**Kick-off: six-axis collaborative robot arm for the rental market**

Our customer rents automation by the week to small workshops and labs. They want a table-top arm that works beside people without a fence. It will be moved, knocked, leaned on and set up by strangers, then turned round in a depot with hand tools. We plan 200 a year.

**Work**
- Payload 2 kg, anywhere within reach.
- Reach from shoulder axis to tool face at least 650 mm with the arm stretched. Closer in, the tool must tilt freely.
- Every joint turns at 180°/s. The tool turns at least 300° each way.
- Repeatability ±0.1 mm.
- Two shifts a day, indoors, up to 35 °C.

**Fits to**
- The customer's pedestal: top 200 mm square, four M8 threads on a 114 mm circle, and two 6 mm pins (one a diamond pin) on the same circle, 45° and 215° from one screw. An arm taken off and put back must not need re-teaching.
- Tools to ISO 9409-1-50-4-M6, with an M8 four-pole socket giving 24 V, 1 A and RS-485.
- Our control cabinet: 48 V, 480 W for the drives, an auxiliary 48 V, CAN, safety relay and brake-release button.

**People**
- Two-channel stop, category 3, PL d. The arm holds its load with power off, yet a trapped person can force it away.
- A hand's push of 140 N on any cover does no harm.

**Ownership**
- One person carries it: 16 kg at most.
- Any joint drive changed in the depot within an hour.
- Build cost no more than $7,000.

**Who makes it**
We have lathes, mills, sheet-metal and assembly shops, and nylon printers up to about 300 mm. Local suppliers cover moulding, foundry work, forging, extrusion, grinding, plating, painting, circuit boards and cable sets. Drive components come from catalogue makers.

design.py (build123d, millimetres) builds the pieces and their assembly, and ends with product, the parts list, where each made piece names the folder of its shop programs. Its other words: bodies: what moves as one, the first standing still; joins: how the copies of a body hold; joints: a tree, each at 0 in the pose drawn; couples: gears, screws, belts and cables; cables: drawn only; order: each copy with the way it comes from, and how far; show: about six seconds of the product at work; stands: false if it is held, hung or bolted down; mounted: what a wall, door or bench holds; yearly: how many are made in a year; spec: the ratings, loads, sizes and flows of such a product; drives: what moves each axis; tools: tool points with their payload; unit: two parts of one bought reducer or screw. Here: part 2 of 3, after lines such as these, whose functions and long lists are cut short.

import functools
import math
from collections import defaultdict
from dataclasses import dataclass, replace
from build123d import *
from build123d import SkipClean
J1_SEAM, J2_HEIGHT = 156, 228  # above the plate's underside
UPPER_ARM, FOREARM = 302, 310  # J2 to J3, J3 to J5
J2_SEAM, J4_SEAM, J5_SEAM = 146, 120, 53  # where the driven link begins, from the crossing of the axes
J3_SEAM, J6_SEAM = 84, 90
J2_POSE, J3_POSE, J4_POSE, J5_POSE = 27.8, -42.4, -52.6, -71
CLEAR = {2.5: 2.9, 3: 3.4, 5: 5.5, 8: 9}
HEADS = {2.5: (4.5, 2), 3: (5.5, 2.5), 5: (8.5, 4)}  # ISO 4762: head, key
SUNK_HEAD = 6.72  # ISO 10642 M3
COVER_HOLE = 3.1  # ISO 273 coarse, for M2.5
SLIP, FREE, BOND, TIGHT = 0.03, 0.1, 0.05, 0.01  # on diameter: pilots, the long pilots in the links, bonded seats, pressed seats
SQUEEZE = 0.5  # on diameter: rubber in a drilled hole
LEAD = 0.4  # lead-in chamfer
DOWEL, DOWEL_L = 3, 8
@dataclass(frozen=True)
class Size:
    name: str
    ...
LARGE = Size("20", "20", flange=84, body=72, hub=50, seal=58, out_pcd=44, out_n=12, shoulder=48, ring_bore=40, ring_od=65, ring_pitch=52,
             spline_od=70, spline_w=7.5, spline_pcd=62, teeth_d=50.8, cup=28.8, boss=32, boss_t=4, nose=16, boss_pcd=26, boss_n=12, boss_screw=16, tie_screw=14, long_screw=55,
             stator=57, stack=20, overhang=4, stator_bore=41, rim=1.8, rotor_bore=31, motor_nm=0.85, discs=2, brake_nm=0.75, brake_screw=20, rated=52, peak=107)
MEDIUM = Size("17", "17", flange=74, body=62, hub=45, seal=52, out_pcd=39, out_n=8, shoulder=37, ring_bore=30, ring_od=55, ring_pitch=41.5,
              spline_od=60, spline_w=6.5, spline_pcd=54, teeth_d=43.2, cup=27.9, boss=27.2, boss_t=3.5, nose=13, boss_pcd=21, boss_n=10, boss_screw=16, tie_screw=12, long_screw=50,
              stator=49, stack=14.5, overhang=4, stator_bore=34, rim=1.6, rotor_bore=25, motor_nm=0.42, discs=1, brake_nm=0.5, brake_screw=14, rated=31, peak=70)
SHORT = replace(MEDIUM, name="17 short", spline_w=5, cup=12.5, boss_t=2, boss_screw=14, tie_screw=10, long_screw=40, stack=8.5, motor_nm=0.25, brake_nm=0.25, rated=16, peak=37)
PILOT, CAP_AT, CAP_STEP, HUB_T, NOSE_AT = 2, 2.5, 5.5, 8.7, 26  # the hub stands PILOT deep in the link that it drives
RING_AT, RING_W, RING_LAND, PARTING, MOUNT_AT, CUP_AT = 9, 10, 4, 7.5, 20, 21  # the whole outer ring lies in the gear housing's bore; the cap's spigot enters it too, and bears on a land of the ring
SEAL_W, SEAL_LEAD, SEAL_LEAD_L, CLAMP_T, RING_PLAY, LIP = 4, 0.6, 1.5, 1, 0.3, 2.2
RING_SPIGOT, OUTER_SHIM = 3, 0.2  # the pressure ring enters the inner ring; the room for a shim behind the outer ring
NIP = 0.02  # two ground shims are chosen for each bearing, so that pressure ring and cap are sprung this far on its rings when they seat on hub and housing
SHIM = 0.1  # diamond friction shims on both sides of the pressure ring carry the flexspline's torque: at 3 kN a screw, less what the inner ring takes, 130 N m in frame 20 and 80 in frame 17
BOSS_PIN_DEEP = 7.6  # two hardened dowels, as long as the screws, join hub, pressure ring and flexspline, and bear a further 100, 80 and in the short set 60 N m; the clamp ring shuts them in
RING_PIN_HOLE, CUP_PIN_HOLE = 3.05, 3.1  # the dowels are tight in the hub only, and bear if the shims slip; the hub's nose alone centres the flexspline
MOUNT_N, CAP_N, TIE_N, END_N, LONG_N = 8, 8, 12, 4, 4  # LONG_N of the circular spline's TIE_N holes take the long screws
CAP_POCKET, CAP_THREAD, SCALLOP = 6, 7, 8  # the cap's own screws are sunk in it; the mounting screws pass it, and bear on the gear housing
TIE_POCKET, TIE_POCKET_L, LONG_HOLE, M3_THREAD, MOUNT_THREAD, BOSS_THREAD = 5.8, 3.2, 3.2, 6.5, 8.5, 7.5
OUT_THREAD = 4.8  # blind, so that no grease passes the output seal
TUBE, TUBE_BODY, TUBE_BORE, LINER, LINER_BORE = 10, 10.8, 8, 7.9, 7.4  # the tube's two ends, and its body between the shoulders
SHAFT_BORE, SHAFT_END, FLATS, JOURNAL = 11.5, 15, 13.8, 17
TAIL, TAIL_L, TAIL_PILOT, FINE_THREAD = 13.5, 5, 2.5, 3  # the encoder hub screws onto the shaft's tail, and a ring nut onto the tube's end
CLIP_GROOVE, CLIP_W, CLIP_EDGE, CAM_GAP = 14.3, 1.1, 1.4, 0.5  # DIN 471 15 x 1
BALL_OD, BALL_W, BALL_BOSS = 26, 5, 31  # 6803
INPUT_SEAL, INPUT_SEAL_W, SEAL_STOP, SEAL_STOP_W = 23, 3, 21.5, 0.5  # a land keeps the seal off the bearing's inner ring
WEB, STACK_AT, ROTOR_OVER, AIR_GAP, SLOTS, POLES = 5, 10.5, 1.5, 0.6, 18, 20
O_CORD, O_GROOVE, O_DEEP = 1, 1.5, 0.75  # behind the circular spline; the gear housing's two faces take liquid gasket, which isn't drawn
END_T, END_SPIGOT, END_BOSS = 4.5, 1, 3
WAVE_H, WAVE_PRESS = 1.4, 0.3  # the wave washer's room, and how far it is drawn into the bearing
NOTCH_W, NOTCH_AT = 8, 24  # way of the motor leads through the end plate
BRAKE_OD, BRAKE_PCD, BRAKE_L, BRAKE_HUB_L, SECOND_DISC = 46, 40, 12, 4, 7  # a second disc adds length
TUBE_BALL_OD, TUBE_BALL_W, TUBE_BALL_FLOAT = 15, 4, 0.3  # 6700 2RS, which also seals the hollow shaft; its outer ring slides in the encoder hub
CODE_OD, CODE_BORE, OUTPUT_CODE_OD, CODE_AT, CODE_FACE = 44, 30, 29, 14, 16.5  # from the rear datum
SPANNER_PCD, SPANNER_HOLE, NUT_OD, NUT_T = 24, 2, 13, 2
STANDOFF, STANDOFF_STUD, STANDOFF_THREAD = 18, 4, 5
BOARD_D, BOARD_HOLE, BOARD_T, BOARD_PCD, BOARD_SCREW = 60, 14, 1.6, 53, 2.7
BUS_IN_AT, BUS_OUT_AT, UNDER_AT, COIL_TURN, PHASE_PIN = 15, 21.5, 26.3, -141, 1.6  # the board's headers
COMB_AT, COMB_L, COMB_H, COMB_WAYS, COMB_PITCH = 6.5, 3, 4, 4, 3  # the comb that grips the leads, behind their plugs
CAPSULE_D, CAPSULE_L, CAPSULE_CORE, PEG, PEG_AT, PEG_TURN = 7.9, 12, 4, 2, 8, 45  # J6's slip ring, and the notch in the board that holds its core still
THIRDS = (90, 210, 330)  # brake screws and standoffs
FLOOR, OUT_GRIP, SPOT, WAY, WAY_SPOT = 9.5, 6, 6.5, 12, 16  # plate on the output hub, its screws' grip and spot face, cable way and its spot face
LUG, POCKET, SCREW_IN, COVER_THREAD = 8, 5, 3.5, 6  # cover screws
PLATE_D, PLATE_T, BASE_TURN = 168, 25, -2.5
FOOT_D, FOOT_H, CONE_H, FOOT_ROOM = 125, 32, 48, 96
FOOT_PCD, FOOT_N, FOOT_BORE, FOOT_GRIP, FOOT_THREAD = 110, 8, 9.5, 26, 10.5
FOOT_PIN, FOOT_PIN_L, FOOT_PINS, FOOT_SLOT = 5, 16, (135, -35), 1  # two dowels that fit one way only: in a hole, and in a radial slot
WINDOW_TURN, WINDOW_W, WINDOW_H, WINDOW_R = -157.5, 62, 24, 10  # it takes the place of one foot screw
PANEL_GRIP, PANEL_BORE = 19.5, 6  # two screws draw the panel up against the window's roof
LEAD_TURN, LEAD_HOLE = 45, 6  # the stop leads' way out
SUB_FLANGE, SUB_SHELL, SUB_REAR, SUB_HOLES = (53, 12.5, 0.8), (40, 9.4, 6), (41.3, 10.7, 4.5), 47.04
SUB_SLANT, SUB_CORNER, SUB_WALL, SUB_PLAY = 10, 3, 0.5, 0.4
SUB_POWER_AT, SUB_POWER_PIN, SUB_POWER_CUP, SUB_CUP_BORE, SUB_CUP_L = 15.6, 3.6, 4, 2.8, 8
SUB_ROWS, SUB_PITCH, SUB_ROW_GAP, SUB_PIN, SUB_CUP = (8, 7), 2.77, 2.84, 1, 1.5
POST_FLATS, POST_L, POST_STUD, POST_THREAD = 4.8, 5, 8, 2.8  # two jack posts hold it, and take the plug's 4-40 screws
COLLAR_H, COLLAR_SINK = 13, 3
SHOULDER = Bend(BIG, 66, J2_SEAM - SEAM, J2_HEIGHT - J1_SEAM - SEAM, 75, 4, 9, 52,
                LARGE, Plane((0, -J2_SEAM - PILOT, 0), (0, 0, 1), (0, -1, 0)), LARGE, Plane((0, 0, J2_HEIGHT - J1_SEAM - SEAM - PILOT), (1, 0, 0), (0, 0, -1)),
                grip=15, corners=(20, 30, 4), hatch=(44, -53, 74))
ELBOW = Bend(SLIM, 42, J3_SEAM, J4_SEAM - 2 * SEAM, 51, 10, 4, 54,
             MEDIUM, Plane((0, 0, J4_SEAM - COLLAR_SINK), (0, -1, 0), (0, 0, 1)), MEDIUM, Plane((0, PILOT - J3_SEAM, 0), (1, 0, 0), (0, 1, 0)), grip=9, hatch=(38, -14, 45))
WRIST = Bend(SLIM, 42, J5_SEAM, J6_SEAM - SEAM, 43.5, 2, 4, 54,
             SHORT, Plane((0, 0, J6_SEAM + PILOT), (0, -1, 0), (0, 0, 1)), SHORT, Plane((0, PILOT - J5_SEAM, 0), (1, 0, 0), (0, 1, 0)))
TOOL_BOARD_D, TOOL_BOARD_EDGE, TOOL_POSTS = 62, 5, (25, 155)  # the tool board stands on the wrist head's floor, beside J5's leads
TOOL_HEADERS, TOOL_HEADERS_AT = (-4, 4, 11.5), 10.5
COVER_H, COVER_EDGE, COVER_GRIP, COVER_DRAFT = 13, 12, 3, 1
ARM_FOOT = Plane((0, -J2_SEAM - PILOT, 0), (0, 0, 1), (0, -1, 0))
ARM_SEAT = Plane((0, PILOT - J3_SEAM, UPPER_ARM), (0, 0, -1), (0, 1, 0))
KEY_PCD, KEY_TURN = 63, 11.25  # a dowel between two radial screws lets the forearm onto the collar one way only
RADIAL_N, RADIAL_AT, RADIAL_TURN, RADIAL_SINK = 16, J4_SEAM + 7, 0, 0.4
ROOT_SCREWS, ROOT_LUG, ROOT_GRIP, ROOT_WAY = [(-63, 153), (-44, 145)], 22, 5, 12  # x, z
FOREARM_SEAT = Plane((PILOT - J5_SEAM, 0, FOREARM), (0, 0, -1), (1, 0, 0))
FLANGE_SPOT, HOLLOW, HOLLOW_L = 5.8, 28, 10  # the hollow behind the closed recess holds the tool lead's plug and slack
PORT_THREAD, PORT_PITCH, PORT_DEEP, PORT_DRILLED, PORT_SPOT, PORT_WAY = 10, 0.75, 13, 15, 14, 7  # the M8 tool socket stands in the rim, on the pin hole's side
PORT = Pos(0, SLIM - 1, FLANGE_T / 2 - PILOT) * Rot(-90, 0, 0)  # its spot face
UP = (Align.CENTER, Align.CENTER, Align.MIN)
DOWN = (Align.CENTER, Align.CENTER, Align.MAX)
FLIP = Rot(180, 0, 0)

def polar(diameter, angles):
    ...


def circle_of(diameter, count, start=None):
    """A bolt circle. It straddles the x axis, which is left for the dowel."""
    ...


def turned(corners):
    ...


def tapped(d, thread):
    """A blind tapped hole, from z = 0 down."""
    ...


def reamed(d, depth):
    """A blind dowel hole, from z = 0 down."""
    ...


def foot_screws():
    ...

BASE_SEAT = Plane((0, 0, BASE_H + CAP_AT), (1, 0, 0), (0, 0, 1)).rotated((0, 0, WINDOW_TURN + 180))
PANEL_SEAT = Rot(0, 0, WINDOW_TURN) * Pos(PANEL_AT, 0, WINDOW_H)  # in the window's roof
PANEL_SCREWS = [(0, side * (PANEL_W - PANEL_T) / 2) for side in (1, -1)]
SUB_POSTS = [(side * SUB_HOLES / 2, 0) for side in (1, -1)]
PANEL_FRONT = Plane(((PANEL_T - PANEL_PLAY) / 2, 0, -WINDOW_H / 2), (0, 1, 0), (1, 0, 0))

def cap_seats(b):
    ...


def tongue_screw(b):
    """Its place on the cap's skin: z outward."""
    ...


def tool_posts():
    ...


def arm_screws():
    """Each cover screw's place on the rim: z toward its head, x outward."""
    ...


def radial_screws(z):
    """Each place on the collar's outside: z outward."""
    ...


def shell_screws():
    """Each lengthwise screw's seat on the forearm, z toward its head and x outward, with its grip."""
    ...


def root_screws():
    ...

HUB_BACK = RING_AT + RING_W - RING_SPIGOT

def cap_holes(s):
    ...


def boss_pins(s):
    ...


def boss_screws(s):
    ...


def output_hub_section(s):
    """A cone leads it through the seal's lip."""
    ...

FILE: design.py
def make_output_hub(s):
    with BuildPart() as hub:
        add(turned(output_hub_section(s)))
        with Locations(*circle_of(s.out_pcd, s.out_n)):
            add(tapped(3, OUT_THREAD), mode=Mode.SUBTRACT)
        with Locations((s.out_pcd / 2, 0)):
            add(reamed(DOWEL, DOWEL_L / 2), mode=Mode.SUBTRACT)
        for spots, hole in ((boss_screws(s), tapped(3, BOSS_THREAD)), (boss_pins(s), reamed(DOWEL, BOSS_PIN_DEEP))):
            with Locations(*[Pos(x, y, -HUB_BACK) * FLIP for x, y in spots]):
                add(hole, mode=Mode.SUBTRACT)
    return hub.part


def boss_ring(s, thickness, holes):
    with BuildPart() as ring:
        with BuildSketch():
            Circle(s.boss / 2)
            Circle((s.nose + RING_PLAY) / 2, mode=Mode.SUBTRACT)
            with Locations(*holes):
                Circle(CLEAR[3] / 2, mode=Mode.SUBTRACT)
        extrude(amount=thickness)
    return ring.part


def pressure_ring_section(s):
    """Its flange clamps the inner ring against the shim on the hub's shoulder."""
    bore, flange, top = s.nose + RING_PLAY, CUP_AT - RING_AT - RING_W - SHIM, CUP_AT - HUB_BACK - 2 * SHIM
    return [(bore, top, 0.2), (s.ring_bore - FREE, top, LEAD), (s.ring_bore - FREE, flange), (s.ring_bore + 6, flange, 0.2), (s.ring_bore + 6, 0), (bore, 0)]


def make_pressure_ring(s):
    with BuildPart() as ring:
        add(turned(pressure_ring_section(s)))
        with Locations(*boss_screws(s)):
            Hole(CLEAR[3] / 2)
        with Locations(*boss_pins(s)):
            Hole(RING_PIN_HOLE / 2)
    return ring.part


def make_friction_shim(s):
    return boss_ring(s, SHIM, boss_screws(s) + boss_pins(s))


def make_clamp_ring(s):
    return boss_ring(s, CLAMP_T, boss_screws(s))


TUBE_BALL_AT = BRAKE_HUB_L + 0.5 + TAIL_L + TUBE_BALL_FLOAT  # behind the rear datum
TUBE_END = CODE_FACE + NUT_T


def tube_section(s):
    """One shoulder stops on the output hub's nose, the other carries the rear bearing."""
    seat, shoulder, end = TUBE - SLIP, -s.rear_at - TUBE_BALL_AT, -s.rear_at - TUBE_END
    return [(TUBE_BORE, 0), (seat, 0, 0.3), (seat, -NOSE_AT), (TUBE_BODY, -NOSE_AT), (TUBE_BODY, shoulder), (seat, shoulder), (seat, end, 0.3), (TUBE_BORE, end)]


def make_cable_tube(s):
    return turned(tube_section(s))


def long_holes(s):
    return circle_of(s.spline_pcd, TIE_N)[::TIE_N // LONG_N]


def tie_holes(s):
    return [at for at in circle_of(s.spline_pcd, TIE_N) if at not in long_holes(s)]


def gear_housing_section(s):
    end, bore, seat = -s.spline_at - LIP, s.teeth_d + 2.2, -RING_AT - RING_W - OUTER_SHIM
    return [(s.ring_od, -PARTING, LEAD), (s.flange, -PARTING, LEAD), (s.flange, -MOUNT_AT, 0.3), (s.body - FREE, -MOUNT_AT), (s.body - FREE, end, 0.3),
            (s.spline_od, end, 0.3), (s.spline_od, -s.spline_at), (bore, -s.spline_at), (bore, seat), (s.ring_od, seat)]


def make_gear_housing(s):
    with BuildPart() as housing:
        add(turned(gear_housing_section(s)))
        with Locations(*[Pos(x, y, -s.spline_at) * FLIP for x, y in circle_of(s.spline_pcd, TIE_N)]):
            add(tapped(3, s.tie_thread), mode=Mode.SUBTRACT)
        with Locations((0, 0, -PARTING)):
            with Locations(*cap_holes(s)):
                add(tapped(3, CAP_THREAD), mode=Mode.SUBTRACT)
            for d, spots in ((CLEAR[3], circle_of(s.mount_pcd, MOUNT_N)), (DOWEL + SLIP, s.dowel_at)):
                with Locations(*spots):
                    Hole(d / 2, MOUNT_AT - PARTING)
    return housing.part


# Motor side: z = 0 is the circular spline's back
BALL_AT = INPUT_SEAL_W + SEAL_STOP_W + BALL_W  # inner face of the front bearing


def motor_housing_section(s):
    outside = s.body - 0.2
    return [(INPUT_SEAL, 0, 0.3), (s.spline_od, 0), (s.spline_od, LIP, 0.3), (outside, LIP, 0.2), (outside, -s.motor_l, LEAD), (s.stator + BOND, -s.motor_l, LEAD), (s.stator + BOND, -STACK_AT),
            (s.winding_room, -STACK_AT), (s.winding_room, -BALL_AT), (BALL_OD, -BALL_AT, 0.3), (BALL_OD, BALL_W - BALL_AT), (SEAL_STOP, BALL_W - BALL_AT),
            (SEAL_STOP, -INPUT_SEAL_W), (INPUT_SEAL, -INPUT_SEAL_W)]


def make_motor_housing(s):
    groove = s.o_ring + O_CORD
    with BuildPart() as housing:
        add(turned(motor_housing_section(s)))
        add(turned([(BALL_BOSS, -WEB), (s.winding_room, -WEB), (s.winding_room, -BALL_AT), (BALL_BOSS, -BALL_AT)]), mode=Mode.SUBTRACT)
        add(turned([(groove - O_GROOVE, 0), (groove + O_GROOVE, 0), (groove + O_GROOVE, -O_DEEP), (groove - O_GROOVE, -O_DEEP)]), mode=Mode.SUBTRACT)
        with Locations(*tie_holes(s)):
            Cylinder(TIE_POCKET / 2, TIE_POCKET_L, align=DOWN, mode=Mode.SUBTRACT)
        with Locations(*long_holes(s)):
            Cylinder(LONG_HOLE / 2, s.motor_l, align=DOWN, mode=Mode.SUBTRACT)
        with Locations(*[Pos(x, y, -s.motor_l) * FLIP for x, y in circle_of(s.plate_pcd, END_N)]):
            add(tapped(3, M3_THREAD), mode=Mode.SUBTRACT)
    return housing.part


def shaft_section(s):
    groove, rotor = CAM_GAP + s.cam_t, -STACK_AT - s.stack - ROTOR_OVER
    nose, end = groove + CLIP_W + CLIP_EDGE, -s.brake_seat - TAIL_L
    seat, journal, collar = SHAFT_END - SLIP, JOURNAL + TIGHT, JOURNAL + 2.6
    return [(SHAFT_BORE, nose, LEAD), (seat, nose, 0.3), (seat, groove + CLIP_W), (CLIP_GROOVE, groove + CLIP_W), (CLIP_GROOVE, groove), (seat, groove), (seat, CAM_GAP),
            (journal, CAM_GAP, LEAD), (journal, -BALL_AT), (collar, -BALL_AT), (collar, ROTOR_OVER - STACK_AT), (s.rotor_bore - BOND, ROTOR_OVER - STACK_AT, LEAD), (s.rotor_bore - BOND, rotor),
            (s.rotor_bore + 3, rotor), (s.rotor_bore + 3, rotor - 1), (collar, rotor - 1), (collar, rotor - 1.5), (journal, rotor - 1.5), (journal, rotor - 2 - BALL_W, LEAD),
            (seat, rotor - 2 - BALL_W), (seat, -s.brake_seat), (TAIL - SLIP, -s.brake_seat), (TAIL - SLIP, end, 0.3), (SHAFT_BORE, end)]


def shaft_flats(s):
    """From where to where the pairs of flats run: under the wave generator, and under the brake."""
    return (CAM_GAP, CAM_GAP + s.cam_t + CLIP_W + CLIP_EDGE), (-s.brake_seat, -s.motor_l - END_T + 1)


def make_motor_shaft(s):
    with BuildPart() as shaft:
        add(turned(shaft_section(s)))
        for low, high in shaft_flats(s):
            with Locations(*[(0, side * ((FLATS - SLIP) / 2 + 1), low) for side in (1, -1)]):
                Box(SHAFT_END, 2, high - low, align=UP, mode=Mode.SUBTRACT)
    return shaft.part


def end_plate_section(s):
    spigot, outside, floor = s.stator + BOND - SLIP, s.body - 0.2, END_BOSS - BALL_W - WAVE_H
    return [(BALL_OD, END_BOSS, LEAD), (BALL_BOSS, END_BOSS, 0.3), (BALL_BOSS, END_SPIGOT), (spigot, END_SPIGOT, 0.3), (spigot, 0), (outside, 0, 0.2), (outside, -END_T, LEAD),
            (JOURNAL + 4, -END_T), (JOURNAL + 4, floor), (BALL_OD, floor)]


def make_end_plate(s):
    with BuildPart() as plate:
        add(turned(end_plate_section(s)))
        with Locations(*circle_of(s.plate_pcd, END_N), *long_holes(s)):
            Hole(CLEAR[3] / 2)
        with Locations(*polar(BRAKE_PCD, THIRDS), *polar(BOARD_PCD, THIRDS)):
            Hole(2.5 / 2)
        with BuildSketch():
            with Locations((-NOTCH_AT - s.body / 4, 0)):
                SlotCenterToCenter(s.body / 2, NOTCH_W)
        extrude(amount=END_T, both=True, mode=Mode.SUBTRACT)
    return plate.part


# Rear: z = 0 is the rear datum, BRAKE_L before the brake's back
def encoder_hub_section():
    """Its bore is a pilot in front and a thread behind."""
    front, floor, disc, back = -BRAKE_HUB_L - 0.5, TUBE_BALL_FLOAT - TUBE_BALL_AT, -BRAKE_L - 0.6, -CODE_AT - 0.6
    return [(TAIL, front, 0.2), (SHAFT_END + 3, front, 0.3), (SHAFT_END + 3, disc), (CODE_OD, disc), (CODE_OD, -CODE_AT), (CODE_BORE - BOND, -CODE_AT), (CODE_BORE - BOND, back, 0.2),
            (TUBE_BALL_OD + SLIP, back, 0.3), (TUBE_BALL_OD + SLIP, floor), (TAIL, floor)]


def make_encoder_hub():
    with BuildPart() as hub:
        add(turned(encoder_hub_section()))
        with Locations(*circle_of(SPANNER_PCD, 2)):  # for a pin spanner
            Hole(SPANNER_HOLE / 2)
    return hub.part


def board_holes():
    """The board faces away from the motor, so its y is the module's -y."""
    return [(x, -y) for x, y in polar(BOARD_PCD, THIRDS)]


def make_drive_board():
    with BuildPart() as board:
        with BuildSketch():
            Circle(BOARD_D / 2)
            Circle(BOARD_HOLE / 2, mode=Mode.SUBTRACT)
            with Locations(Rot(0, 0, PEG_TURN) * Pos(PEG_AT / 2, 0)):
                SlotCenterToCenter(PEG_AT, PEG, mode=Mode.SUBTRACT)
            with Locations(*board_holes()):
                Circle(BOARD_SCREW / 2, mode=Mode.SUBTRACT)
            with Locations((-UNDER_AT, 0)), GridLocations(1, PHASES.pitch, 1, PHASES.ways):
                Circle(PHASE_PIN / 2, mode=Mode.SUBTRACT)
        extrude(amount=BOARD_T)
    return board.part


def make_tool_board():
    with BuildPart() as board:
        with BuildSketch():
            Circle(TOOL_BOARD_D / 2)
            with Locations((0, TOOL_BOARD_EDGE)):
                Rectangle(TOOL_BOARD_D, TOOL_BOARD_D, align=(Align.CENTER, Align.MIN), mode=Mode.INTERSECT)
            with Locations(*polar(BOARD_PCD, TOOL_POSTS)):
                Circle(BOARD_SCREW / 2, mode=Mode.SUBTRACT)
        extrude(amount=BOARD_T)
    return board.part


# ---- Joint module, bought pieces; their teeth, balls and rollers aren't drawn
def ring(bore, outside, top, bottom):
    return turned([(bore, top), (outside, top), (outside, bottom), (bore, bottom)])


def flatted_bore(depth):
    with BuildPart() as bore:
        with BuildSketch():
            Circle(SHAFT_END / 2)
            Rectangle(SHAFT_END + 1, FLATS, mode=Mode.INTERSECT)
        extrude(amount=depth, both=True)
    return bore.part


def make_circular_spline(s):
    with BuildPart() as spline:
        add(turned([(s.teeth_d + 0.1, s.spline_w), (s.spline_od, s.spline_w, 0.5), (s.spline_od, 0, 0.5), (s.teeth_d + 0.1, 0)]))
        with Locations(*circle_of(s.spline_pcd, TIE_N)):
            Hole(3.5 / 2)
    return spline.part


def make_flexspline(s):
    teeth, wall = s.teeth_d - 0.3, 0.6
    outside, inside = teeth - wall, teeth - 3 * wall
    with BuildPart() as cup:
        add(turned([(s.nose, 0), (s.boss, 0), (s.boss, -wall), (outside, -wall, 2), (outside, s.spline_w + wall - s.cup), (teeth, s.spline_w - s.cup), (teeth, CAM_GAP - s.cup),
                    (inside, CAM_GAP - s.cup), (inside, -2 * wall, 1.6), (s.boss, -2 * wall), (s.boss, -s.boss_t), (s.nose, -s.boss_t)]))
        with Locations(*boss_screws(s)):
            Hole(3.5 / 2)
        with Locations(*boss_pins(s)):
            Hole(CUP_PIN_HOLE / 2)
    return cup.part


def make_wave_generator(s):
    rim, top, hub = s.teeth_d - 2.3, s.spline_w - CAM_GAP, SHAFT_END + 12
    with BuildPart() as cam:
        add(turned([(0, s.cam_t), (hub, s.cam_t), (hub, top), (rim - 7, top), (rim - 7, top - 1.5), (rim - 2.4, top - 1.5), (rim - 2.4, top), (rim, top, 0.3), (rim, 0, 0.3), (0, 0)]))
        add(flatted_bore(s.spline_w), mode=Mode.SUBTRACT)
    return cam.part


def make_roller_outer_ring(s):
    p, v = s.ring_pitch + 0.5, 2.7
    return turned([(p, 0), (s.ring_od, 0, 0.5), (s.ring_od, -RING_W, 0.5), (p, -RING_W), (p, -RING_W / 2 - v), (p + 2 * v, -RING_W / 2), (p, v - RING_W / 2)])


def make_roller_inner_ring(s):
    p, v = s.ring_pitch, 2.7
    return turned([(s.ring_bore, 0, 0.5), (p - 0.5, 0), (p - 0.5, v - RING_W / 2), (p, v - RING_W / 2), (p + 2 * v, -RING_W / 2), (p, -v - RING_W / 2), (p - 0.5, -v - RING_W / 2),
                   (p - 0.5, -RING_W), (s.ring_bore, -RING_W, 0.5)])


BEARING_SHIM = RING_AT - HUB_T + NIP


def make_bearing_shim(s):
    return ring(s.ring_bore + FREE, s.shoulder, 0, -BEARING_SHIM)


def make_outer_shim(s):
    return ring(s.cap_bore, s.ring_od - FREE, NIP, -OUTER_SHIM)


def make_ball_inner_ring(bore, outside, width, edge):
    return turned([(bore, width, edge), (bore + (outside - bore) / 3, width), (bore + (outside - bore) / 3, 0), (bore, 0, edge)])


def make_ball_outer_ring(bore, outside, width, edge):
    shield = bore + (outside - bore) / 3 + 0.4
    return turned([(shield, width), (outside, width, edge), (outside, 0, edge), (shield, 0)])


def make_lip_seal(shaft, outside, width):
    """Its open side, toward the grease, lies on z = 0."""
    case = outside - 1.6
    return turned([(shaft + 1, width), (outside, width, 0.3), (outside, 0), (case, 0), (case, width - 1), (shaft + 2.6, width - 1), (shaft + 2, 0.5), (shaft - 0.2, 1), (shaft + 1, width - 1)])


def make_o_ring(s):
    with BuildPart() as o_ring:
        Torus((s.o_ring + O_CORD) / 2, O_CORD / 2)
    return o_ring.part


def make_stator(s):
    with BuildPart() as stack:
        add(ring(s.stator_bore, s.stator, 0, -s.stack))
        with PolarLocations(s.stator_bore / 2, SLOTS):
            Box(2.4, 1.2, s.stack, align=DOWN, mode=Mode.SUBTRACT)
    return stack.part


def make_windings(s):
    outer, inner, edge = s.stator - 2 * s.rim, s.stator_bore + 2.6, 0.3 * s.overhang
    with BuildPart() as windings:
        for z, way in ((0, 1), (-s.stack, -1)):
            add(turned([(inner, z), (inner, z + way * s.overhang, edge), (outer, z + way * s.overhang, edge), (outer, z)]))
            with Locations((0, 0, z + way * s.overhang)):
                with PolarLocations((outer + inner) / 4, SLOTS, 10):
                    Box(outer - inner, 0.8, 1.5 * s.overhang, mode=Mode.SUBTRACT)
    return windings.part


def make_rotor(s):
    outside = s.stator_bore - 2 * AIR_GAP
    with BuildPart() as rotor:
        add(ring(s.rotor_bore, outside, ROTOR_OVER, -s.stack - ROTOR_OVER))
        with PolarLocations(outside / 2, POLES):
            Box(4, 0.5, 3 * (s.stack + ROTOR_OVER), mode=Mode.SUBTRACT)
    return rotor.part


def make_wave_washer():
    wave, turns = (WAVE_H + WAVE_PRESS - 0.3) / 2, [math.radians(10 * k) for k in range(36)]
    rims = [Edge.make_spline([(r * math.cos(a), r * math.sin(a), wave + wave * math.cos(3 * a)) for a in turns], periodic=True) for r in (10.7, 12.8)]
    with BuildPart() as washer:
        extrude(Face.make_surface_from_curves(*rims), amount=0.3, dir=(0, 0, 1))
    return washer.part


def make_circlip():
    inner = CLIP_GROOVE / 2
    with BuildPart() as clip:
        with BuildSketch():
            with Locations((0, 0.45)):
                Circle(inner + 1.75)
            with Locations((-3.35, -0.6 * inner), (3.35, -0.6 * inner)):
                Rectangle(3.4, inner + 3.6, align=(Align.CENTER, Align.MAX))
            Circle(inner + 3.6, mode=Mode.INTERSECT)
            Circle(inner, mode=Mode.SUBTRACT)
            Rectangle(3.3, 2 * inner, align=(Align.CENTER, Align.MAX), mode=Mode.SUBTRACT)
            with Locations((-3.35, -8.4), (3.35, -8.4)):
                Circle(0.85, mode=Mode.SUBTRACT)
        extrude(amount=1)
    return clip.part


BRAKE_DISC_AT, BRAKE_PLATE_AT, BRAKE_COIL_AT, BRAKE_SLEEVE, BRAKE_BORE = 1.5, 3.5, 5.5, 5, 21


def disc_places(s):
    """Each disc has a plate behind it."""
    return [Pos(0, 0, k * (BRAKE_DISC_AT - BRAKE_COIL_AT)) for k in range(s.discs)]


def make_brake_body(s):
    with BuildPart() as body:
        add(ring(BRAKE_BORE, BRAKE_OD, 0, -BRAKE_DISC_AT))
        add(ring(BRAKE_BORE, BRAKE_OD, disc_places(s)[-1].position.Z - BRAKE_COIL_AT - 0.1, -BRAKE_L - s.brake_more))
        with Locations(*polar(BRAKE_PCD, THIRDS)):
            Cylinder(BRAKE_SLEEVE / 2, s.brake_grip, align=DOWN)
            Hole(CLEAR[2.5] / 2)
            with Locations((0, 0, -s.brake_grip)):
                Cylinder(BRAKE_SLEEVE / 2, BRAKE_L, align=DOWN, mode=Mode.SUBTRACT)
    return body.part


def make_brake_plate():
    with BuildPart() as plate:
        add(ring(BRAKE_BORE, BRAKE_OD - 1, -BRAKE_PLATE_AT, -BRAKE_COIL_AT))
        with Locations(*polar(BRAKE_PCD, THIRDS)):
            Hole(BRAKE_SLEEVE / 2 + 0.2)
    return plate.part


def make_brake_disc(s):
    with BuildPart() as disc:
        add(ring(0, BRAKE_BORE - 2, -0.3, -BRAKE_HUB_L - s.brake_more))
        with Locations(*disc_places(s)):
            add(ring(0, BRAKE_PCD - BRAKE_SLEEVE - 2, -BRAKE_DISC_AT, -BRAKE_PLATE_AT))
        add(flatted_bore(BRAKE_L + s.brake_more), mode=Mode.SUBTRACT)
    return disc.part


def make_motor_code_ring():
    return ring(CODE_BORE, CODE_OD, -CODE_AT, -CODE_FACE)


def make_output_code_ring():
    hub, disc = -TUBE_BALL_AT - TUBE_BALL_W, -CODE_AT - 1
    return turned([(TUBE, hub), (TUBE + 1.6, hub), (TUBE + 3, disc), (OUTPUT_CODE_OD, disc), (OUTPUT_CODE_OD, -CODE_FACE), (TUBE, -CODE_FACE)])


def make_ring_nut():
    with BuildPart() as nut:
        add(ring(TUBE, NUT_OD, 0, -NUT_T))
        with Locations((0, 0, -NUT_T)):
            Box(NUT_OD + 1, 1.2, 0.6, align=UP, mode=Mode.SUBTRACT)
    return nut.part


def make_slip_ring_capsule():
    """It turns with J6's tube, whose end lies on z = 0."""
    return turned([(0, CAPSULE_L), (CAPSULE_D, CAPSULE_L, 0.3), (CAPSULE_D, 0), (CAPSULE_CORE + FREE, 0), (CAPSULE_CORE + FREE, CAPSULE_L - 2), (0, CAPSULE_L - 2)])

def make_slip_ring_core():
    """It stands still: the peg on its arm lies in the board's notch."""
    under, over = -0.3, -1.5
    with BuildPart() as core:
        Cylinder(CAPSULE_CORE / 2, CAPSULE_L - 2 - FREE, align=UP)
        Cylinder(CAPSULE_CORE / 2, -over, align=DOWN)
        with BuildSketch(Plane.XY.offset(under)):
            with Locations((PEG_AT / 2, 0)):
                SlotCenterToCenter(PEG_AT, PEG - BOND)
        extrude(amount=over - under)
        with Locations((PEG_AT, 0, under)):
            Cylinder((PEG - BOND) / 2, TUBE_END - STANDOFF - under, align=UP)
    return core.part


# ---- Standard parts
def make_cap_screw(d, length):
    head, key = HEADS[d]
    with BuildPart() as screw:
        add(turned([(0, d), (head, d, d / 10), (head, 0), (d, 0), (d, -length, d / 9), (0, -length)]))
        with BuildSketch(Plane.XY.offset(d)):
            RegularPolygon(key / 2, 6, major_radius=False)
        extrude(amount=-0.55 * d, mode=Mode.SUBTRACT)
    return screw.part


def make_sunk_screw(length):
    with BuildPart() as screw:
        add(turned([(0, 0), (SUNK_HEAD, 0), (3, (3 - SUNK_HEAD) / 2), (3, -length, 0.3), (0, -length)]))
        with BuildSketch():
            RegularPolygon(1, 6, major_radius=False)
        extrude(amount=-1.3, mode=Mode.SUBTRACT)
    return screw.part


def make_dowel(d, length):
    return turned([(0, length), (d, length, d / 10), (d, 0, d / 10), (0, 0)])


def make_standoff(s):
    length = STANDOFF + s.brake_more
    with BuildPart() as standoff:
        with BuildSketch():
            RegularPolygon(2.5, 6, major_radius=False, rotation=30)
        extrude(amount=length)
        Cylinder(2.5 / 2, STANDOFF_STUD, align=DOWN)
        with Locations((0, 0, length)):
            Hole(2.5 / 2, COVER_THREAD)
    return standoff.part


def make_socket(thread, tail, flange, front, mouth, contacts):
    """A round panel socket; its flange seats on z = 0."""
    with BuildPart() as socket:
        add(turned([(0, front - 0.5), (mouth - 2.6, front - 0.5), (mouth - 2.6, -3), (mouth, -3), (mouth, front), (flange, front, 0.4), (flange, 0), (thread, 0), (thread, -tail, 0.5), (0, -tail)]))
        with Locations(*circle_of(mouth / 2, contacts)):
            Cylinder(0.4, front, align=UP, mode=Mode.SUBTRACT)
            with Locations((0, 0, -tail)):
                Cylinder(0.6, SOCKET_CUPS, align=DOWN)
    return socket.part


def d_section(width, height, inset=0.0):
    with BuildSketch() as section:
        Trapezoid(width + 1 - 2 * inset, height - 2 * inset, 90 - SUB_SLANT, rotation=180)
        fillet(section.vertices(), SUB_CORNER - inset)
    return section.sketch


def sub_signals():
    return [((k - (count - 1) / 2) * SUB_PITCH, side * SUB_ROW_GAP / 2) for side, count in zip((1, -1), SUB_ROWS) for k in range(count)]


def make_base_socket():
    """Its flange seats on z = 0. It has the pins, so that the live plug has none."""
    power, face, back = [(side * SUB_POWER_AT, 0) for side in (1, -1)], SUB_FLANGE[2], -SUB_REAR[2]
    with BuildPart() as socket:
        with BuildSketch():
            RectangleRounded(*SUB_FLANGE[:2], 1)
            with Locations(*SUB_POSTS):
                Circle(COVER_HOLE / 2, mode=Mode.SUBTRACT)
        extrude(amount=face)
        extrude(d_section(*SUB_REAR[:2]), amount=back)
        with BuildSketch(Plane.XY.offset(face)):
            add(d_section(*SUB_SHELL[:2]))
            add(d_section(*SUB_SHELL[:2], SUB_WALL), mode=Mode.SUBTRACT)
        extrude(amount=SUB_SHELL[2])
        for spots, pin, cup, length in ((power, SUB_POWER_PIN, SUB_POWER_CUP, SUB_CUP_L), (sub_signals(), SUB_PIN, SUB_CUP, SUB_CUP_L / 2)):
            with Locations(*spots):
                add(turned([(0, SUB_SHELL[2]), (pin, SUB_SHELL[2], pin / 4), (pin, back), (cup, back), (cup, back - length), (0, back - length)]))
        with Locations((0, 0, back - SUB_CUP_L)), Locations(*power):
            Cylinder(SUB_CUP_BORE / 2, SUB_CUP_L / 2, align=UP, mode=Mode.SUBTRACT)
    return socket.part


def make_jack_post():
    with BuildPart() as post:
        with BuildSketch():
            RegularPolygon(POST_FLATS / 2, 6, major_radius=False, rotation=30)
        extrude(amount=POST_L)
        Cylinder(3 / 2, POST_STUD, align=DOWN)
        with Locations((0, 0, POST_L)):
            Hole(POST_THREAD / 2, POST_L - 1)
    return post.part


@dataclass(frozen=True)
class Connector:
    """A keyed pair. The header's mouth lies on x = 0, and the plug comes from +x"""
    name: str
    depth: float
    width: float
    height: float
    rear: float
    ways: int  # in a row
    pitch: float
    rows: int = 1


BUS = Connector("keyed power connector, 2 ways, 3 mm pitch, 13 A", 6, 7.4, 4.8, 3.5, 2, 3)
SIGNAL = Connector("keyed signal connector, 6 ways in two rows, 1.25 mm pitch, 1.5 A", 6, 6, 4.8, 3.5, 3, 1.25, 2)
TOOL = Connector("keyed connector, 4 ways, 1.25 mm pitch, 1.5 A", 4, 6.6, 4.2, 2.5, 4, 1.25)
PHASES = Connector("keyed motor connector, 3 ways, 3.5 mm pitch, 15 A", 5, 12, 5, 4.5, 3, 3.5)
COIL = Connector("keyed connector, 2 ways, 1.25 mm pitch, 1 A", 4, 5.8, 4.2, 2.5, 2, 1.25)
STOP = Connector("keyed plug for the two-channel stop button, 4 ways in two rows, 2.5 mm pitch, 3 A", 6, 7.4, 7.4, 7, 2, 2.5, 2)
HOOD, SOCKET_CUPS = 0.6, 2
HARNESS_D, THIN_D = 2.2, 1.6  # the leads from board to board, and the slip ring's four-core lead


def plug_section(c):
    with BuildSketch() as section:
        Rectangle(c.width - 2 * HOOD, c.height - 2 * HOOD)
        chamfer(section.vertices().sort_by_distance((c.width, c.height))[0], 1)
    return Plane.YZ * section.sketch


def make_header(c):
    with BuildPart() as header:
        Box(c.depth, c.width, c.height, align=(Align.MAX, Align.CENTER, Align.CENTER))
        extrude(plug_section(c), amount=-0.7 * c.depth, mode=Mode.SUBTRACT)
    return header.part


def make_plug(c):
    with BuildPart() as plug:
        extrude(plug_section(c), amount=-0.7 * c.depth)
        Box(c.rear, c.width - 2 * HOOD, c.height - 2 * HOOD, align=(Align.MIN, Align.CENTER, Align.CENTER))
        with Locations(Plane.YZ.offset(c.rear)):
            with GridLocations(c.pitch, c.pitch, c.ways, c.rows):
                Hole(0.35 * c.pitch, 1)
    return plug.part


def make_lead_comb():
    """It stands on z = 0; the leads run along x, and snap in from above."""
    with BuildPart() as comb:
        Box(COMB_L, COMB_WAYS * COMB_PITCH + 0.6, COMB_H, align=UP)
        with BuildSketch(Plane.YZ):
            with Locations((0, BUS.height / 2)), GridLocations(COMB_PITCH, 1, COMB_WAYS, 1):
                Circle(HARNESS_D / 2 - 0.05)
                Rectangle(HARNESS_D - 0.6, COMB_H, align=(Align.CENTER, Align.MIN))
        extrude(amount=COMB_L, both=True, mode=Mode.SUBTRACT)
    return comb.part


def make_cable_liner(s):
    return ring(LINER_BORE, LINER, 0, -s.rear_at - TUBE_END)


def make_cable_bush():
    """Its flange lies on z = 0."""
    return turned([(TUBE_BORE, 1, 0.6), (WAY + 3, 1), (WAY + 3, 0), (WAY + SQUEEZE, 0), (WAY + SQUEEZE, 0.05 - OUT_GRIP, 0.4), (TUBE_BORE, 0.05 - OUT_GRIP)])


def make_grommet():
    return turned([(LEAD_HOLE - 1.6, 0), (LEAD_HOLE + SQUEEZE, 0, 0.3), (LEAD_HOLE + SQUEEZE, -LEAD_HOLE, 0.3), (LEAD_HOLE - 1.6, -LEAD_HOLE)])


TIE_BUNDLE, TIE_STRAP, TIE_HEAD = 4.4, (2.5, 1), (5, 4.7, 3.6)


def make_cable_tie():
    """Closed round a bundle along y."""
    r, (width, thick) = TIE_BUNDLE / 2, TIE_STRAP
    with BuildPart() as tie:
        with BuildSketch(Plane.XZ):
            Circle(r + thick)
            Circle(r, mode=Mode.SUBTRACT)
        extrude(amount=width / 2, both=True)
        with Locations((0, 0, -r - thick / 2)):
            Box(*TIE_HEAD, align=DOWN)
    return tie.part


# ---- Where each copy stands, what carries it, and the order of assembly
PLACES, BODIES, JOINS = defaultdict(list), {"base": []}, []


def fit(piece, body, *places):
    """Stands copies of a piece on a body, and gives their names."""
    names = [f"{piece}-{len(PLACES[piece]) + k + 1}" for k in range(len(places))]
    PLACES[piece] += places
    BODIES.setdefault(body, []).extend(names)
    return names


def joined(copies, to, how):
    JOINS.extend([copy, to[0], how] for copy in copies)
    return copies


def put(copies, frame=None, travel=0):
    """The copies come along the frame's z axis, from above it or, with a negative travel, from below."""
    if frame is None:
        return {"put": copies}
    return {"put": copies, "from": list(frame.z_axis.direction * math.copysign(1, travel)), "travel": abs(travel)}


def screwed(piece, body, places, travel=40):
    """One step for each direction that the screws come from."""
    steps = {}
    for at in places:
        way = tuple(round(v, 3) for v in at.z_axis.direction)
        steps.setdefault(way, put([], at, travel))["put"] += fit(piece, body, at)
    return list(steps.values())


def on_circle(frame, spots, z, turn=Rot()):
    return [frame * Pos(x, y, z) * turn for x, y in spots]


PLATE_FRAME = Rot(0, 0, BASE_TURN)
BASE_FRAME = PLATE_FRAME * Pos(0, 0, PLATE_T)
WINDOW_FRAME = BASE_FRAME * Rot(0, 0, WINDOW_TURN) * Pos(0, 0, WINDOW_H / 2)
LEAD_FRAME = BASE_FRAME * Rot(0, 0, LEAD_TURN) * Pos(0, 0, WINDOW_H / 2)
SHOULDER_FRAME = Pos(0, 0, J2_HEIGHT) * Rot(0, 180, 0)
ARM_FRAME = Pos(0, 0, J2_HEIGHT) * Rot(0, J2_POSE, 0)
ELBOW_FRAME = ARM_FRAME * Pos(0, 0, UPPER_ARM) * Rot(0, J3_POSE, 0)
FOREARM_FRAME = ELBOW_FRAME * Rot(0, 0, 90 + J4_POSE)
COLLAR_FRAME = FOREARM_FRAME * Pos(0, 0, J4_SEAM - COLLAR_SINK)
WRIST_FRAME = FOREARM_FRAME * Pos(0, 0, FOREARM) * Rot(J5_POSE, 0, 0) * Rot(0, 0, -90)
FLANGE_FRAME = WRIST_FRAME * Pos(0, 0, J6_SEAM + PILOT)
SOCKET_FRAME = BASE_FRAME * PANEL_SEAT * PANEL_FRONT.location
TOOL_SOCKET_FRAME = FLANGE_FRAME * PORT
TOOL_LINK_FRAME = FLANGE_FRAME * Pos(0, HOLLOW / 2 - TOOL.depth - 1.5, HOLLOW_L - TOOL.height / 2) * Rot(0, 0, -90)  # the header under the hollow's roof
TOOL_BOARD_FRAME = WRIST_FRAME * WRIST.foot.location * Pos(0, 0, OUT_GRIP + STANDOFF)
TOOL_SOCKET_SIZES = (PORT_THREAD, 12, 13, 3, 8, 4)
STOP_PLUG_AT, STOP_PLUG_TURN, STOP_LOOP = (66, 34), -53, 32  # the plug lies on the plate behind the foot, this far from its leads' bend


@dataclass(frozen=True)
class Joint:
    name: str
    size: Size
    on: str
    moves: str
    fixed: Location  # the output face, on the link that holds the module
    output: Location  # and on the link that it drives
    axis: Vector
    pose: float

    rotor = property(lambda j: f"{j.name} rotor")
    board = property(lambda j: j.fixed * Pos(0, 0, -j.size.board_at) * FLIP)


JOINTS = [
    Joint("J1", LARGE, "base", "shoulder", BASE_FRAME * BASE_SEAT.location, SHOULDER_FRAME * SHOULDER.foot.location, Vector(0, 0, 1), 0),
    Joint("J2", LARGE, "shoulder", "upper arm", SHOULDER_FRAME * SHOULDER.seat.location, ARM_FRAME * ARM_FOOT.location, Vector(0, 1, 0), J2_POSE),
    Joint("J3", MEDIUM, "upper arm", "elbow", ARM_FRAME * ARM_SEAT.location, ELBOW_FRAME * ELBOW.foot.location, Vector(0, 1, 0), J3_POSE),
    Joint("J4", MEDIUM, "elbow", "forearm", ELBOW_FRAME * ELBOW.seat.location, COLLAR_FRAME, ELBOW_FRAME.z_axis.direction, J4_POSE),
    Joint("J5", SHORT, "forearm", "wrist", FOREARM_FRAME * FOREARM_SEAT.location, WRIST_FRAME * WRIST.foot.location, FOREARM_FRAME.x_axis.direction, J5_POSE),
    Joint("J6", SHORT, "wrist", "tool", WRIST_FRAME * WRIST.seat.location, FLANGE_FRAME, WRIST_FRAME.z_axis.direction, 0),
]
J1, J2, J3, J4, J5, J6 = JOINTS
CAPSULE_FRAME = J6.output * Pos(0, 0, -SHORT.rear_at - TUBE_END)

# The headers, in the board's coordinates: power and signal side by side on top, motor and brake underneath
BUS_IN = Pos(BUS_IN_AT, 0, BOARD_T + BUS.height / 2)
BUS_OUT = Pos(0, BUS_OUT_AT, BOARD_T + BUS.height / 2) * Rot(0, 0, -90)
IN_COMB = [(COMB_WAYS / 2 - way - 0.5) * COMB_PITCH for way in (0, 1, 3)]  # where the red, the black and the yellow lead lie
BUS_PAIR = (("Bus", Pos(0, (IN_COMB[0] + IN_COMB[1]) / 2)), ("Signal", Pos(0, IN_COMB[2])))
COMB = Pos(BUS.rear + COMB_AT, 0, -BUS.height / 2)
PHASES_OUT = Pos(-UNDER_AT, 0, -PHASES.depth) * Rot(0, 90, 0)
COIL_OUT = Rot(0, 0, COIL_TURN) * Pos(UNDER_AT, 0, -COIL.depth) * Rot(0, 90, 0)
# On the tool board they stand upright
TOOL_BOARD_HEADERS = {kind: Pos(x, TOOL_HEADERS_AT, BOARD_T + c.depth) * Rot(0, 0, 90) * Rot(0, -90, 0) for kind, c, x in zip(("Bus", "Signal", "Tool"), (BUS, SIGNAL, TOOL), TOOL_HEADERS)}


def motor_groups(j):
    """Shaft, motor, brake, motor code ring and wave generator."""
    s, f, fixed = j.size, j.fixed, j.on
    face, brake, rear = (f * Pos(0, 0, -depth) for depth in (s.motor_at, s.brake_at, s.rear_at))
    stack, end = face * Pos(0, 0, -STACK_AT), face * Pos(0, 0, -s.motor_l)
    shaft, housing = fit(f"Motor shaft {s.name}", j.rotor, face), fit(f"Motor housing {s.name}", fixed, face)
    plate, hub = fit(f"End plate {s.frame}", fixed, end), fit("Encoder hub", j.rotor, rear)

    def shaft_bearing(at):
        return joined(fit("Shaft bearing inner ring", j.rotor, at), shaft, "press") + fit("Shaft bearing outer ring", fixed, at)

    front, back = shaft_bearing(face * Pos(0, 0, -BALL_AT)), shaft_bearing(stack * Pos(0, 0, -s.stack - ROTOR_OVER - 1.5 - BALL_W))
    joined(front[1:], housing, "glue")
    return [
        {"group": f"{j.name} shaft", "steps": [put(shaft), put(joined(fit(f"Rotor {s.name}", j.rotor, stack), shaft, "glue"), f, 50), put(front, f, 30), put(back, f, -30)]},
        {"group": f"{j.name} motor", "steps": [
            put(housing),
            put(joined(fit("Input seal", fixed, face * FLIP), housing, "press"), f, 20),
            put(joined(fit(f"Stator {s.name}", fixed, stack), housing, "glue") + fit(f"Windings {s.name}", fixed, stack), f, -50),
            put([f"@{j.name} shaft"], f, -70),
            put(fit("Wave washer", fixed, end * Pos(0, 0, END_BOSS - BALL_W - WAVE_H)), f, -30),
            put(plate, f, -30),
            *screwed("Screw M3x10", fixed, on_circle(brake, circle_of(s.plate_pcd, END_N), 0, FLIP)),
            put(fit(f"Brake body {s.name}", fixed, brake) + fit(f"Brake plate {s.name}", fixed, *[brake * at for at in disc_places(s)]) + fit(f"Brake disc {s.name}", j.rotor, brake), f, -40),
            *screwed(f"Screw M2.5x{s.brake_screw}", fixed, on_circle(brake, polar(BRAKE_PCD, THIRDS), -s.brake_grip, FLIP)),
            put(hub, f, -30),
            put(joined(fit("Motor code ring", j.rotor, rear), hub, "glue"), f, -20),
            *screwed(f"Standoff {s.frame}", fixed, [brake * Rot(0, 0, a) * Pos(BOARD_PCD / 2, 0) * FLIP for a in THIRDS]),
            put(fit(f"Wave generator {s.name}", j.rotor, face * Pos(0, 0, CAM_GAP)), f, 20),
            put(joined(fit("Circlip", j.rotor, face * Pos(0, 0, CAM_GAP + s.cam_t + 0.05)), shaft, "snap"), f, 20),
            put(fit(f"O-ring {s.frame}", fixed, face * Pos(0, 0, -O_DEEP / 2)), f, 20)]}]


def gear_groups(j):
    """From the front: crossed roller bearing, cap, seal and hub. From behind: flexspline, the circular spline over it while it is still round, and cable tube."""
    s, f, out = j.size, j.fixed, j.output
    cap, hub, cup = fit(f"Bearing cap {s.frame}", j.on, f), fit(f"Output hub {s.frame}", j.moves, out), out * Pos(0, 0, -CUP_AT)
    pins = joined(fit(f"Hub dowel {s.boss_screw}", j.moves, *on_circle(out, boss_pins(s), BOSS_PIN_DEEP - HUB_BACK - s.boss_screw)), hub, "press")
    tube = joined(fit(f"Cable tube {s.name}", j.moves, out), hub, "glue")
    liner = [] if j is J6 else [put(joined(fit(f"Cable liner {s.name}", j.moves, out), tube, "glue"), f, 125)]
    return [{"group": f"{j.name} hub", "steps": [put(hub), put(pins, f, -20)]}, {"group": f"{j.name} gear", "steps": [
        put(fit(f"Gear housing {s.name}", j.on, f)),
        put(fit(f"Outer shim {s.frame}", j.on, f * Pos(0, 0, -RING_AT - RING_W)), f, 30),
        put(fit(f"Roller bearing outer ring {s.frame}", j.on, f * Pos(0, 0, -RING_AT)) + joined(fit(f"Roller bearing inner ring {s.frame}", j.moves, out * Pos(0, 0, -RING_AT)), hub, "glue"), f, 30),
        put(fit(f"Bearing shim {s.frame}", j.moves, out * Pos(0, 0, -HUB_T)), f, 30),
        put(cap, f, 20),
        *screwed("Screw M3x8", j.on, on_circle(f, cap_holes(s), -CAP_STEP)),
        put(joined(fit(f"Output seal {s.frame}", j.on, f * Pos(0, 0, -CAP_AT - SEAL_W)), cap, "press"), f, 20),
        put([f"@{j.name} hub"], f, 40),
        put(fit(f"Friction shim {s.frame}", j.moves, out * Pos(0, 0, -HUB_BACK - SHIM)), f, -20),
        put(fit(f"Pressure ring {s.frame}", j.moves, cup * Pos(0, 0, SHIM)), f, -20),
        put(fit(f"Friction shim {s.frame}", j.moves, cup), f, -20),
        put(fit(f"Flexspline {s.name}", j.moves, cup), f, -20),
        put(fit(f"Clamp ring {s.frame}", j.moves, cup * Pos(0, 0, -s.boss_t - CLAMP_T)), f, -40),
        *screwed(f"Screw M3x{s.boss_screw}", j.moves, on_circle(cup, boss_screws(s), -s.boss_t - CLAMP_T, FLIP), 50),
        put(fit(f"Circular spline {s.name}", j.on, f * Pos(0, 0, -s.motor_at)), f, -20),
        *screwed(f"Screw M3x{s.tie_screw}", j.on, on_circle(f, tie_holes(s), -s.motor_at, FLIP)),
        put(tube, f, -60),
        *liner]}]


def board_group(j):
    # The motor and brake plugs hang on their leads, and are pushed on as the board is lowered
    board = fit("Drive board", j.on, j.board)
    on_top = [(f"{kind} header", end * at) for end in (BUS_IN, BUS_OUT) for kind, at in BUS_PAIR] + [("Lead comb", end * COMB) for end in (BUS_IN, BUS_OUT)]
    steps = [put(board)]
    for parts, side in ((on_top, 20), ((("Motor header", PHASES_OUT), ("Brake header", COIL_OUT)), -20)):
        steps.append(put([c for piece, at in parts for c in joined(fit(piece, j.on, j.board * at), board, "solder")], j.board, side))
    steps.append(put(fit("Motor plug", j.on, j.board * PHASES_OUT) + fit("Brake plug", j.on, j.board * COIL_OUT), j.board, -20))
    return {"group": f"{j.name} board", "steps": steps}


def bus_plugs(j, end, travel, *further):
    """They are lowered in front of their headers, and pushed home."""
    frame = j.board * end
    return {"put": [c for kind, at in BUS_PAIR for c in fit(f"{kind} plug", j.on, frame * at)], "path": [list(frame.x_axis.direction * 0.75 * BUS.depth), list(frame.z_axis.direction * travel), *map(list, further)]}


def slip_ring():
    """A drop of silicone holds the capsule in J6's tube, so that it can be drawn again."""
    tube = [c for c in BODIES[J6.moves] if c.startswith("Cable tube")]
    core = J6.board * Rot(0, 0, PEG_TURN) * Pos(0, 0, TUBE_END - STANDOFF) * FLIP
    return put(joined(fit("Slip ring capsule", J6.moves, CAPSULE_FRAME), tube, "glue") + fit("Slip ring core", J6.on, core), J6.fixed, -20)


def module(j, link, hatch=None):
    """Builds a joint module aside, drops it into the link that holds it, and plugs it in, through the link's hatch if it has one.
    The wave generator goes in last, turned slowly by the encoder hub with the brake opened. The module parts again at the ring nut and the long screws."""
    s, f, fixed, rear = j.size, j.fixed, j.on, j.output * Pos(0, 0, -j.size.rear_at)
    groups, tube_ball = [*motor_groups(j), *gear_groups(j), board_group(j)], rear * Pos(0, 0, -TUBE_BALL_AT - TUBE_BALL_W)
    groups.append({"group": f"{j.name} module", "steps": [
        put([f"@{j.name} gear"]),
        put([f"@{j.name} motor"], f, -100),
        *screwed(f"Screw M3x{s.long_screw}", fixed, on_circle(f, long_holes(s), -s.brake_at, FLIP), 90),
        put(fit("Tube bearing outer ring", j.rotor, tube_ball) + fit("Tube bearing inner ring", j.moves, tube_ball), f, -20),
        put(fit("Output code ring", j.moves, rear), f, -20),
        put(fit("Ring nut", j.moves, rear * Pos(0, 0, -CODE_FACE)), f, -20),
        put([f"@{j.name} board"], f, -30),
        *screwed("Screw M2.5x6", fixed, on_circle(j.board, board_holes(), BOARD_T)),
        *([slip_ring()] if j is J6 else []),
        bus_plugs(j, BUS_OUT, 20)]})
    return groups, [
        put(joined(fit("Dowel", fixed, *on_circle(f, s.dowel_at, -MOUNT_AT - DOWEL_L / 2)), link, "press"), f, 40),
        put([f"@{j.name} module"], f, 135),
        *screwed("Screw M3x20", fixed, on_circle(f, circle_of(s.mount_pcd, MOUNT_N), -PARTING)),
        bus_plugs(j, BUS_IN, 20, hatch.z_axis.direction * 90) if hatch else bus_plugs(j, BUS_IN, 90)]


def tool_board_steps():
    frame, board = TOOL_BOARD_FRAME, fit("Tool board", "wrist", TOOL_BOARD_FRAME)
    headers, plugs = ([c for kind, at in TOOL_BOARD_HEADERS.items() for c in fit(f"{kind} {half}", "wrist", frame * at)] for half in ("header", "plug"))
    return [{"group": "tool board", "steps": [put(board), put(joined(headers, board, "solder"), frame, 20)]},
            *screwed("Standoff 17", "wrist", [WRIST_FRAME * at for at in tool_posts()]),
            put(["@tool board"], frame, 80),
            *screwed("Screw M2.5x6", "wrist", on_circle(frame, polar(BOARD_PCD, TOOL_POSTS), BOARD_T), 80),
            put(plugs, frame, 80)]


def flange_group():
    """The socket is screwed in with its short lead, before the flange meets the arm."""
    # The tool plug hangs on the slip ring's lead, and is pushed in as the flange is offered up
    flange, link = fit("Tool flange", "tool", FLANGE_FRAME), TOOL_LINK_FRAME
    return {"group": "flange", "steps": [
        put(flange), *screwed("Tool socket", "tool", [TOOL_SOCKET_FRAME], 20),
        put(joined(fit("Tool header", "tool", link), flange, "glue"), link, -20),
        {"put": fit("Tool plug", "tool", link), "path": [list(link.x_axis.direction * TOOL.depth), list(link.z_axis.direction * -20)]}]}


def bolted(j, link, travel):
    """Clocks a link on its joint's output hub by a dowel, and screws it down through the link's opening."""
    s, out = j.size, j.output
    hub = [c for c in BODIES[j.moves] if c.startswith("Output hub")]
    return [put(joined(fit("Dowel", j.moves, out * Pos(s.out_pcd / 2, 0, -DOWEL_L / 2)), hub, "press"), out, 20), put(link, out, 40),
            *screwed("Screw M3x10", j.moves, on_circle(out, circle_of(s.out_pcd, s.out_n), OUT_GRIP), travel)]


def capped(piece, body, frame, b):
    steps = [put(fit(piece, body, frame), frame * Rot(-90 if b.hatch else -135, 0, 0), 130 if b.hatch else 70),
             *screwed(f"Screw M2.5x{b.grip + 5}", body, [frame * at * Pos(0, 0, b.grip) for at in cap_seats(b)], 70)]
    return steps + screwed("Tongue screw", body, [frame * tongue_screw(b) * Pos(0, 0, -RADIAL_SINK)], 20) if b.hatch else steps


def build_order():
    order = []

    def drive(j, link, hatch=None):
        groups, steps = module(j, link, hatch)
        order.extend(groups + steps)

    def link(j, piece, frame, travel):
        copy = fit(piece, j.moves, frame)
        order.extend(bolted(j, copy, travel))
        order.append(put(joined(fit("Cable bush", j.moves, j.output * Pos(0, 0, OUT_GRIP)), copy, "press"), j.output, travel))
        return copy

    plate, base = fit("Adapter plate", "base", PLATE_FRAME), fit("Base", "base", BASE_FRAME)
    grommet = LEAD_FRAME * Pos(FOOT_D / 2, 0) * Rot(0, 90, 0)
    groups, steps = module(J1, base)
    order += groups + [
        {"group": "column", "steps": [
            put(base), *steps,
            put(fit("Socket panel", "base", BASE_FRAME * PANEL_SEAT), BASE_FRAME, -30),
            *screwed("Screw M3x25", "base", on_circle(BASE_FRAME * PANEL_SEAT, PANEL_SCREWS, -PANEL_GRIP, FLIP)),
            put(fit("Base socket", "base", SOCKET_FRAME), SOCKET_FRAME, 30),
            *screwed("Jack post", "base", on_circle(SOCKET_FRAME, SUB_POSTS, SUB_FLANGE[2])),
            put(joined(fit("Grommet", "base", grommet), base, "press"), grommet, 20),
            {"put": fit("Cable tie", "base", LEAD_FRAME * Pos(FOOT_ROOM / 2 - TIE_HEAD[1] / 2 - 0.2, 0) * Rot(0, 0, 90)), "in_place": "tied"}]},  # the stop leads' strain relief
        put(plate), put(joined(fit("Foot dowel", "base", *on_circle(BASE_FRAME, polar(FOOT_PCD, FOOT_PINS), -FOOT_PIN_L / 2)), plate, "press"), BASE_FRAME, 20),
        put(["@column"], BASE_FRAME, 30),
        *screwed("Screw M5x35", "base", on_circle(BASE_FRAME, foot_screws(), FOOT_GRIP), 150)]
    drive(J2, link(J1, "Shoulder", SHOULDER_FRAME, 130), J1.output)
    arm = link(J2, "Upper arm", ARM_FRAME, 60)
    drive(J3, arm)
    drive(J4, link(J3, "Elbow", ELBOW_FRAME, 140), J3.output)
    collar = link(J4, "Collar", COLLAR_FRAME, 30)
    order.append(put(joined(fit("Dowel", "forearm", COLLAR_FRAME * Rot(0, 0, KEY_TURN) * Pos(KEY_PCD / 2, 0, OUT_GRIP - DOWEL_L / 2)), collar, "press"), COLLAR_FRAME, 20))
    forearm = fit("Forearm", "forearm", FOREARM_FRAME)
    order += [put(forearm, FOREARM_FRAME, 20), *screwed("Collar screw", "forearm", [FOREARM_FRAME * at * Pos(0, 0, -RADIAL_SINK) for at in radial_screws(RADIAL_AT)], 20)]
    drive(J5, forearm)
    drive(J6, link(J5, "Wrist head", WRIST_FRAME, 110))
    order += tool_board_steps() + [flange_group()] + bolted(J6, ["@flange"], 30)
    order += [put(fit("Arm cover", "upper arm", ARM_FRAME), J2.output, 30), *screwed("Screw M2.5x8", "upper arm", [ARM_FRAME * at * Pos(0, 0, COVER_GRIP) for at in arm_screws()])]
    order += [put(fit("Forearm shell", "forearm", FOREARM_FRAME), J5.fixed, -130)]
    for at, grip in shell_screws() + [(at, ROOT_GRIP) for at in root_screws()]:
        order += screwed(f"Screw M2.5x{grip + 5}", "forearm", [FOREARM_FRAME * at * Pos(0, 0, grip)])
    order += capped("Shoulder cap", "shoulder", SHOULDER_FRAME, SHOULDER) + capped("Elbow cap", "elbow", ELBOW_FRAME, ELBOW) + capped("Wrist cap", "wrist", WRIST_FRAME, WRIST)
    return order + [put(joined(fit("Stop plug", "base", STOP_PLUG_FRAME), plate, "rests"), BASE_FRAME, 40)]


STOP_PLUG_FRAME = LEAD_FRAME * Pos(*STOP_PLUG_AT, (STOP.height - WINDOW_H) / 2 - HOOD) * Rot(0, 0, STOP_PLUG_TURN) * Pos(-STOP.rear, 0)
ORDER = build_order()


# ---- Cables
def lead(d, finish, corners):
    """A cable through corners (body, point), bent round each of them."""
    radius, through = 3.4 * d, []
    ways = [(b[1] - a[1]).normalized() for a, b in zip(corners, corners[1:])]
    for (body, at), before, after in zip(corners[1:], ways, ways[1:]):
        half = math.radians(before.get_angle(after)) / 2
        reach, middle = radius * math.tan(half), (before + after).normalized()
        arc = [(at - before * reach, before), (at + after * reach, after)] if reach > 0.3 else [(at, middle)]
        if half > 0.4:
            arc.insert(1, (at + (after - before).normalized() * radius * (1 / math.cos(half) - 1), middle))
        through += [(body, *spot) for spot in arc]
    through = [(*corners[0], ways[0]), *through, (*corners[-1], ways[-1])]
    return {"d": d, "finish": finish, "through": [[body, [round(v, 2) for v in at], [round(v, 4) for v in way]] for body, at, way in through]}


def spot(frame, x=0.0, y=0.0, z=0.0):
    return (frame * Pos(x, y, z)).position


def abreast(body, at, across, places):
    """One corner of leads that lie side by side."""
    return [(body, at + across * k) for k in places]


def ribbon(d, finishes, corners):
    return [lead(d, finish, own) for finish, own in zip(finishes, zip(*corners))]


HARNESS = ("red silicone", "black silicone", "yellow silicone")
SIDE_BY_SIDE, THREE, TWO = (HARNESS_D, 0, -HARNESS_D), (1, 0, -1), (1, -1)
INLET_LOOP = 16
PAST_COMB, OFF_CENTRE = COMB_AT + COMB_L, 0.7  # behind the plugs; the leads swing wide of the tube's mouth


def at_plugs(j, end, ahead=0.0):
    frame = j.board * end
    return abreast(j.on, spot(frame, BUS.rear + ahead), frame.y_axis.direction, IN_COMB)


def through_tube(j, across):
    """From the board's outgoing plugs and comb through the joint's hollow axis, where the leads twist."""
    start, axis = (j.board * BUS_OUT).y_axis.direction, Axis((0, 0, 0), j.fixed.z_axis.direction)
    turn = start.get_signed_angle(across, axis.direction)
    corners = [at_plugs(j, BUS_OUT), at_plugs(j, BUS_OUT, PAST_COMB), *[abreast(j.on, spot(j.board, 0, -OFF_CENTRE, z), start, SIDE_BY_SIDE) for z in (BUS_OUT.position.Z, -6)]]
    corners += [abreast(j.on, spot(j.fixed, z=-j.size.board_at * (1 - share)), start.rotate(axis, turn * share), SIDE_BY_SIDE) for share in (1 / 3, 2 / 3)]
    return corners + [abreast(j.moves, spot(j.output, z=-5), across, SIDE_BY_SIDE)]


def harness(corners, to):
    return ribbon(HARNESS_D, HARNESS, corners + [at_plugs(to, BUS_IN, PAST_COMB + 0.5), at_plugs(to, BUS_IN)])


def hop(j, to, frame, route):
    """The harness from one board to the next, by way of points in the link between them."""
    across = (to.board * BUS_IN).y_axis.direction
    return harness(through_tube(j, across) + [abreast(j.moves, spot(frame, *at), across, SIDE_BY_SIDE) for at in route], to)

def motor_leads(j):
    s, f, plug = j.size, j.fixed, j.board * PHASES_OUT
    start, depth = s.rim + 1.1 - s.stator / 2, s.motor_at + STACK_AT + s.stack + s.overhang
    corners = [(spot(f, start, 0, -depth), 1.5), (spot(f, -NOTCH_AT - 1.5, 0, -s.brake_at), 2.2), (spot(f, -UNDER_AT, 0, -s.brake_at - 4), 2.8), (spot(plug, PHASES.rear), PHASES.pitch)]
    return ribbon(1.4, ("brown ptfe", "black ptfe", "grey ptfe"), [abreast(j.on, at, plug.y_axis.direction * pitch, THREE) for at, pitch in corners])
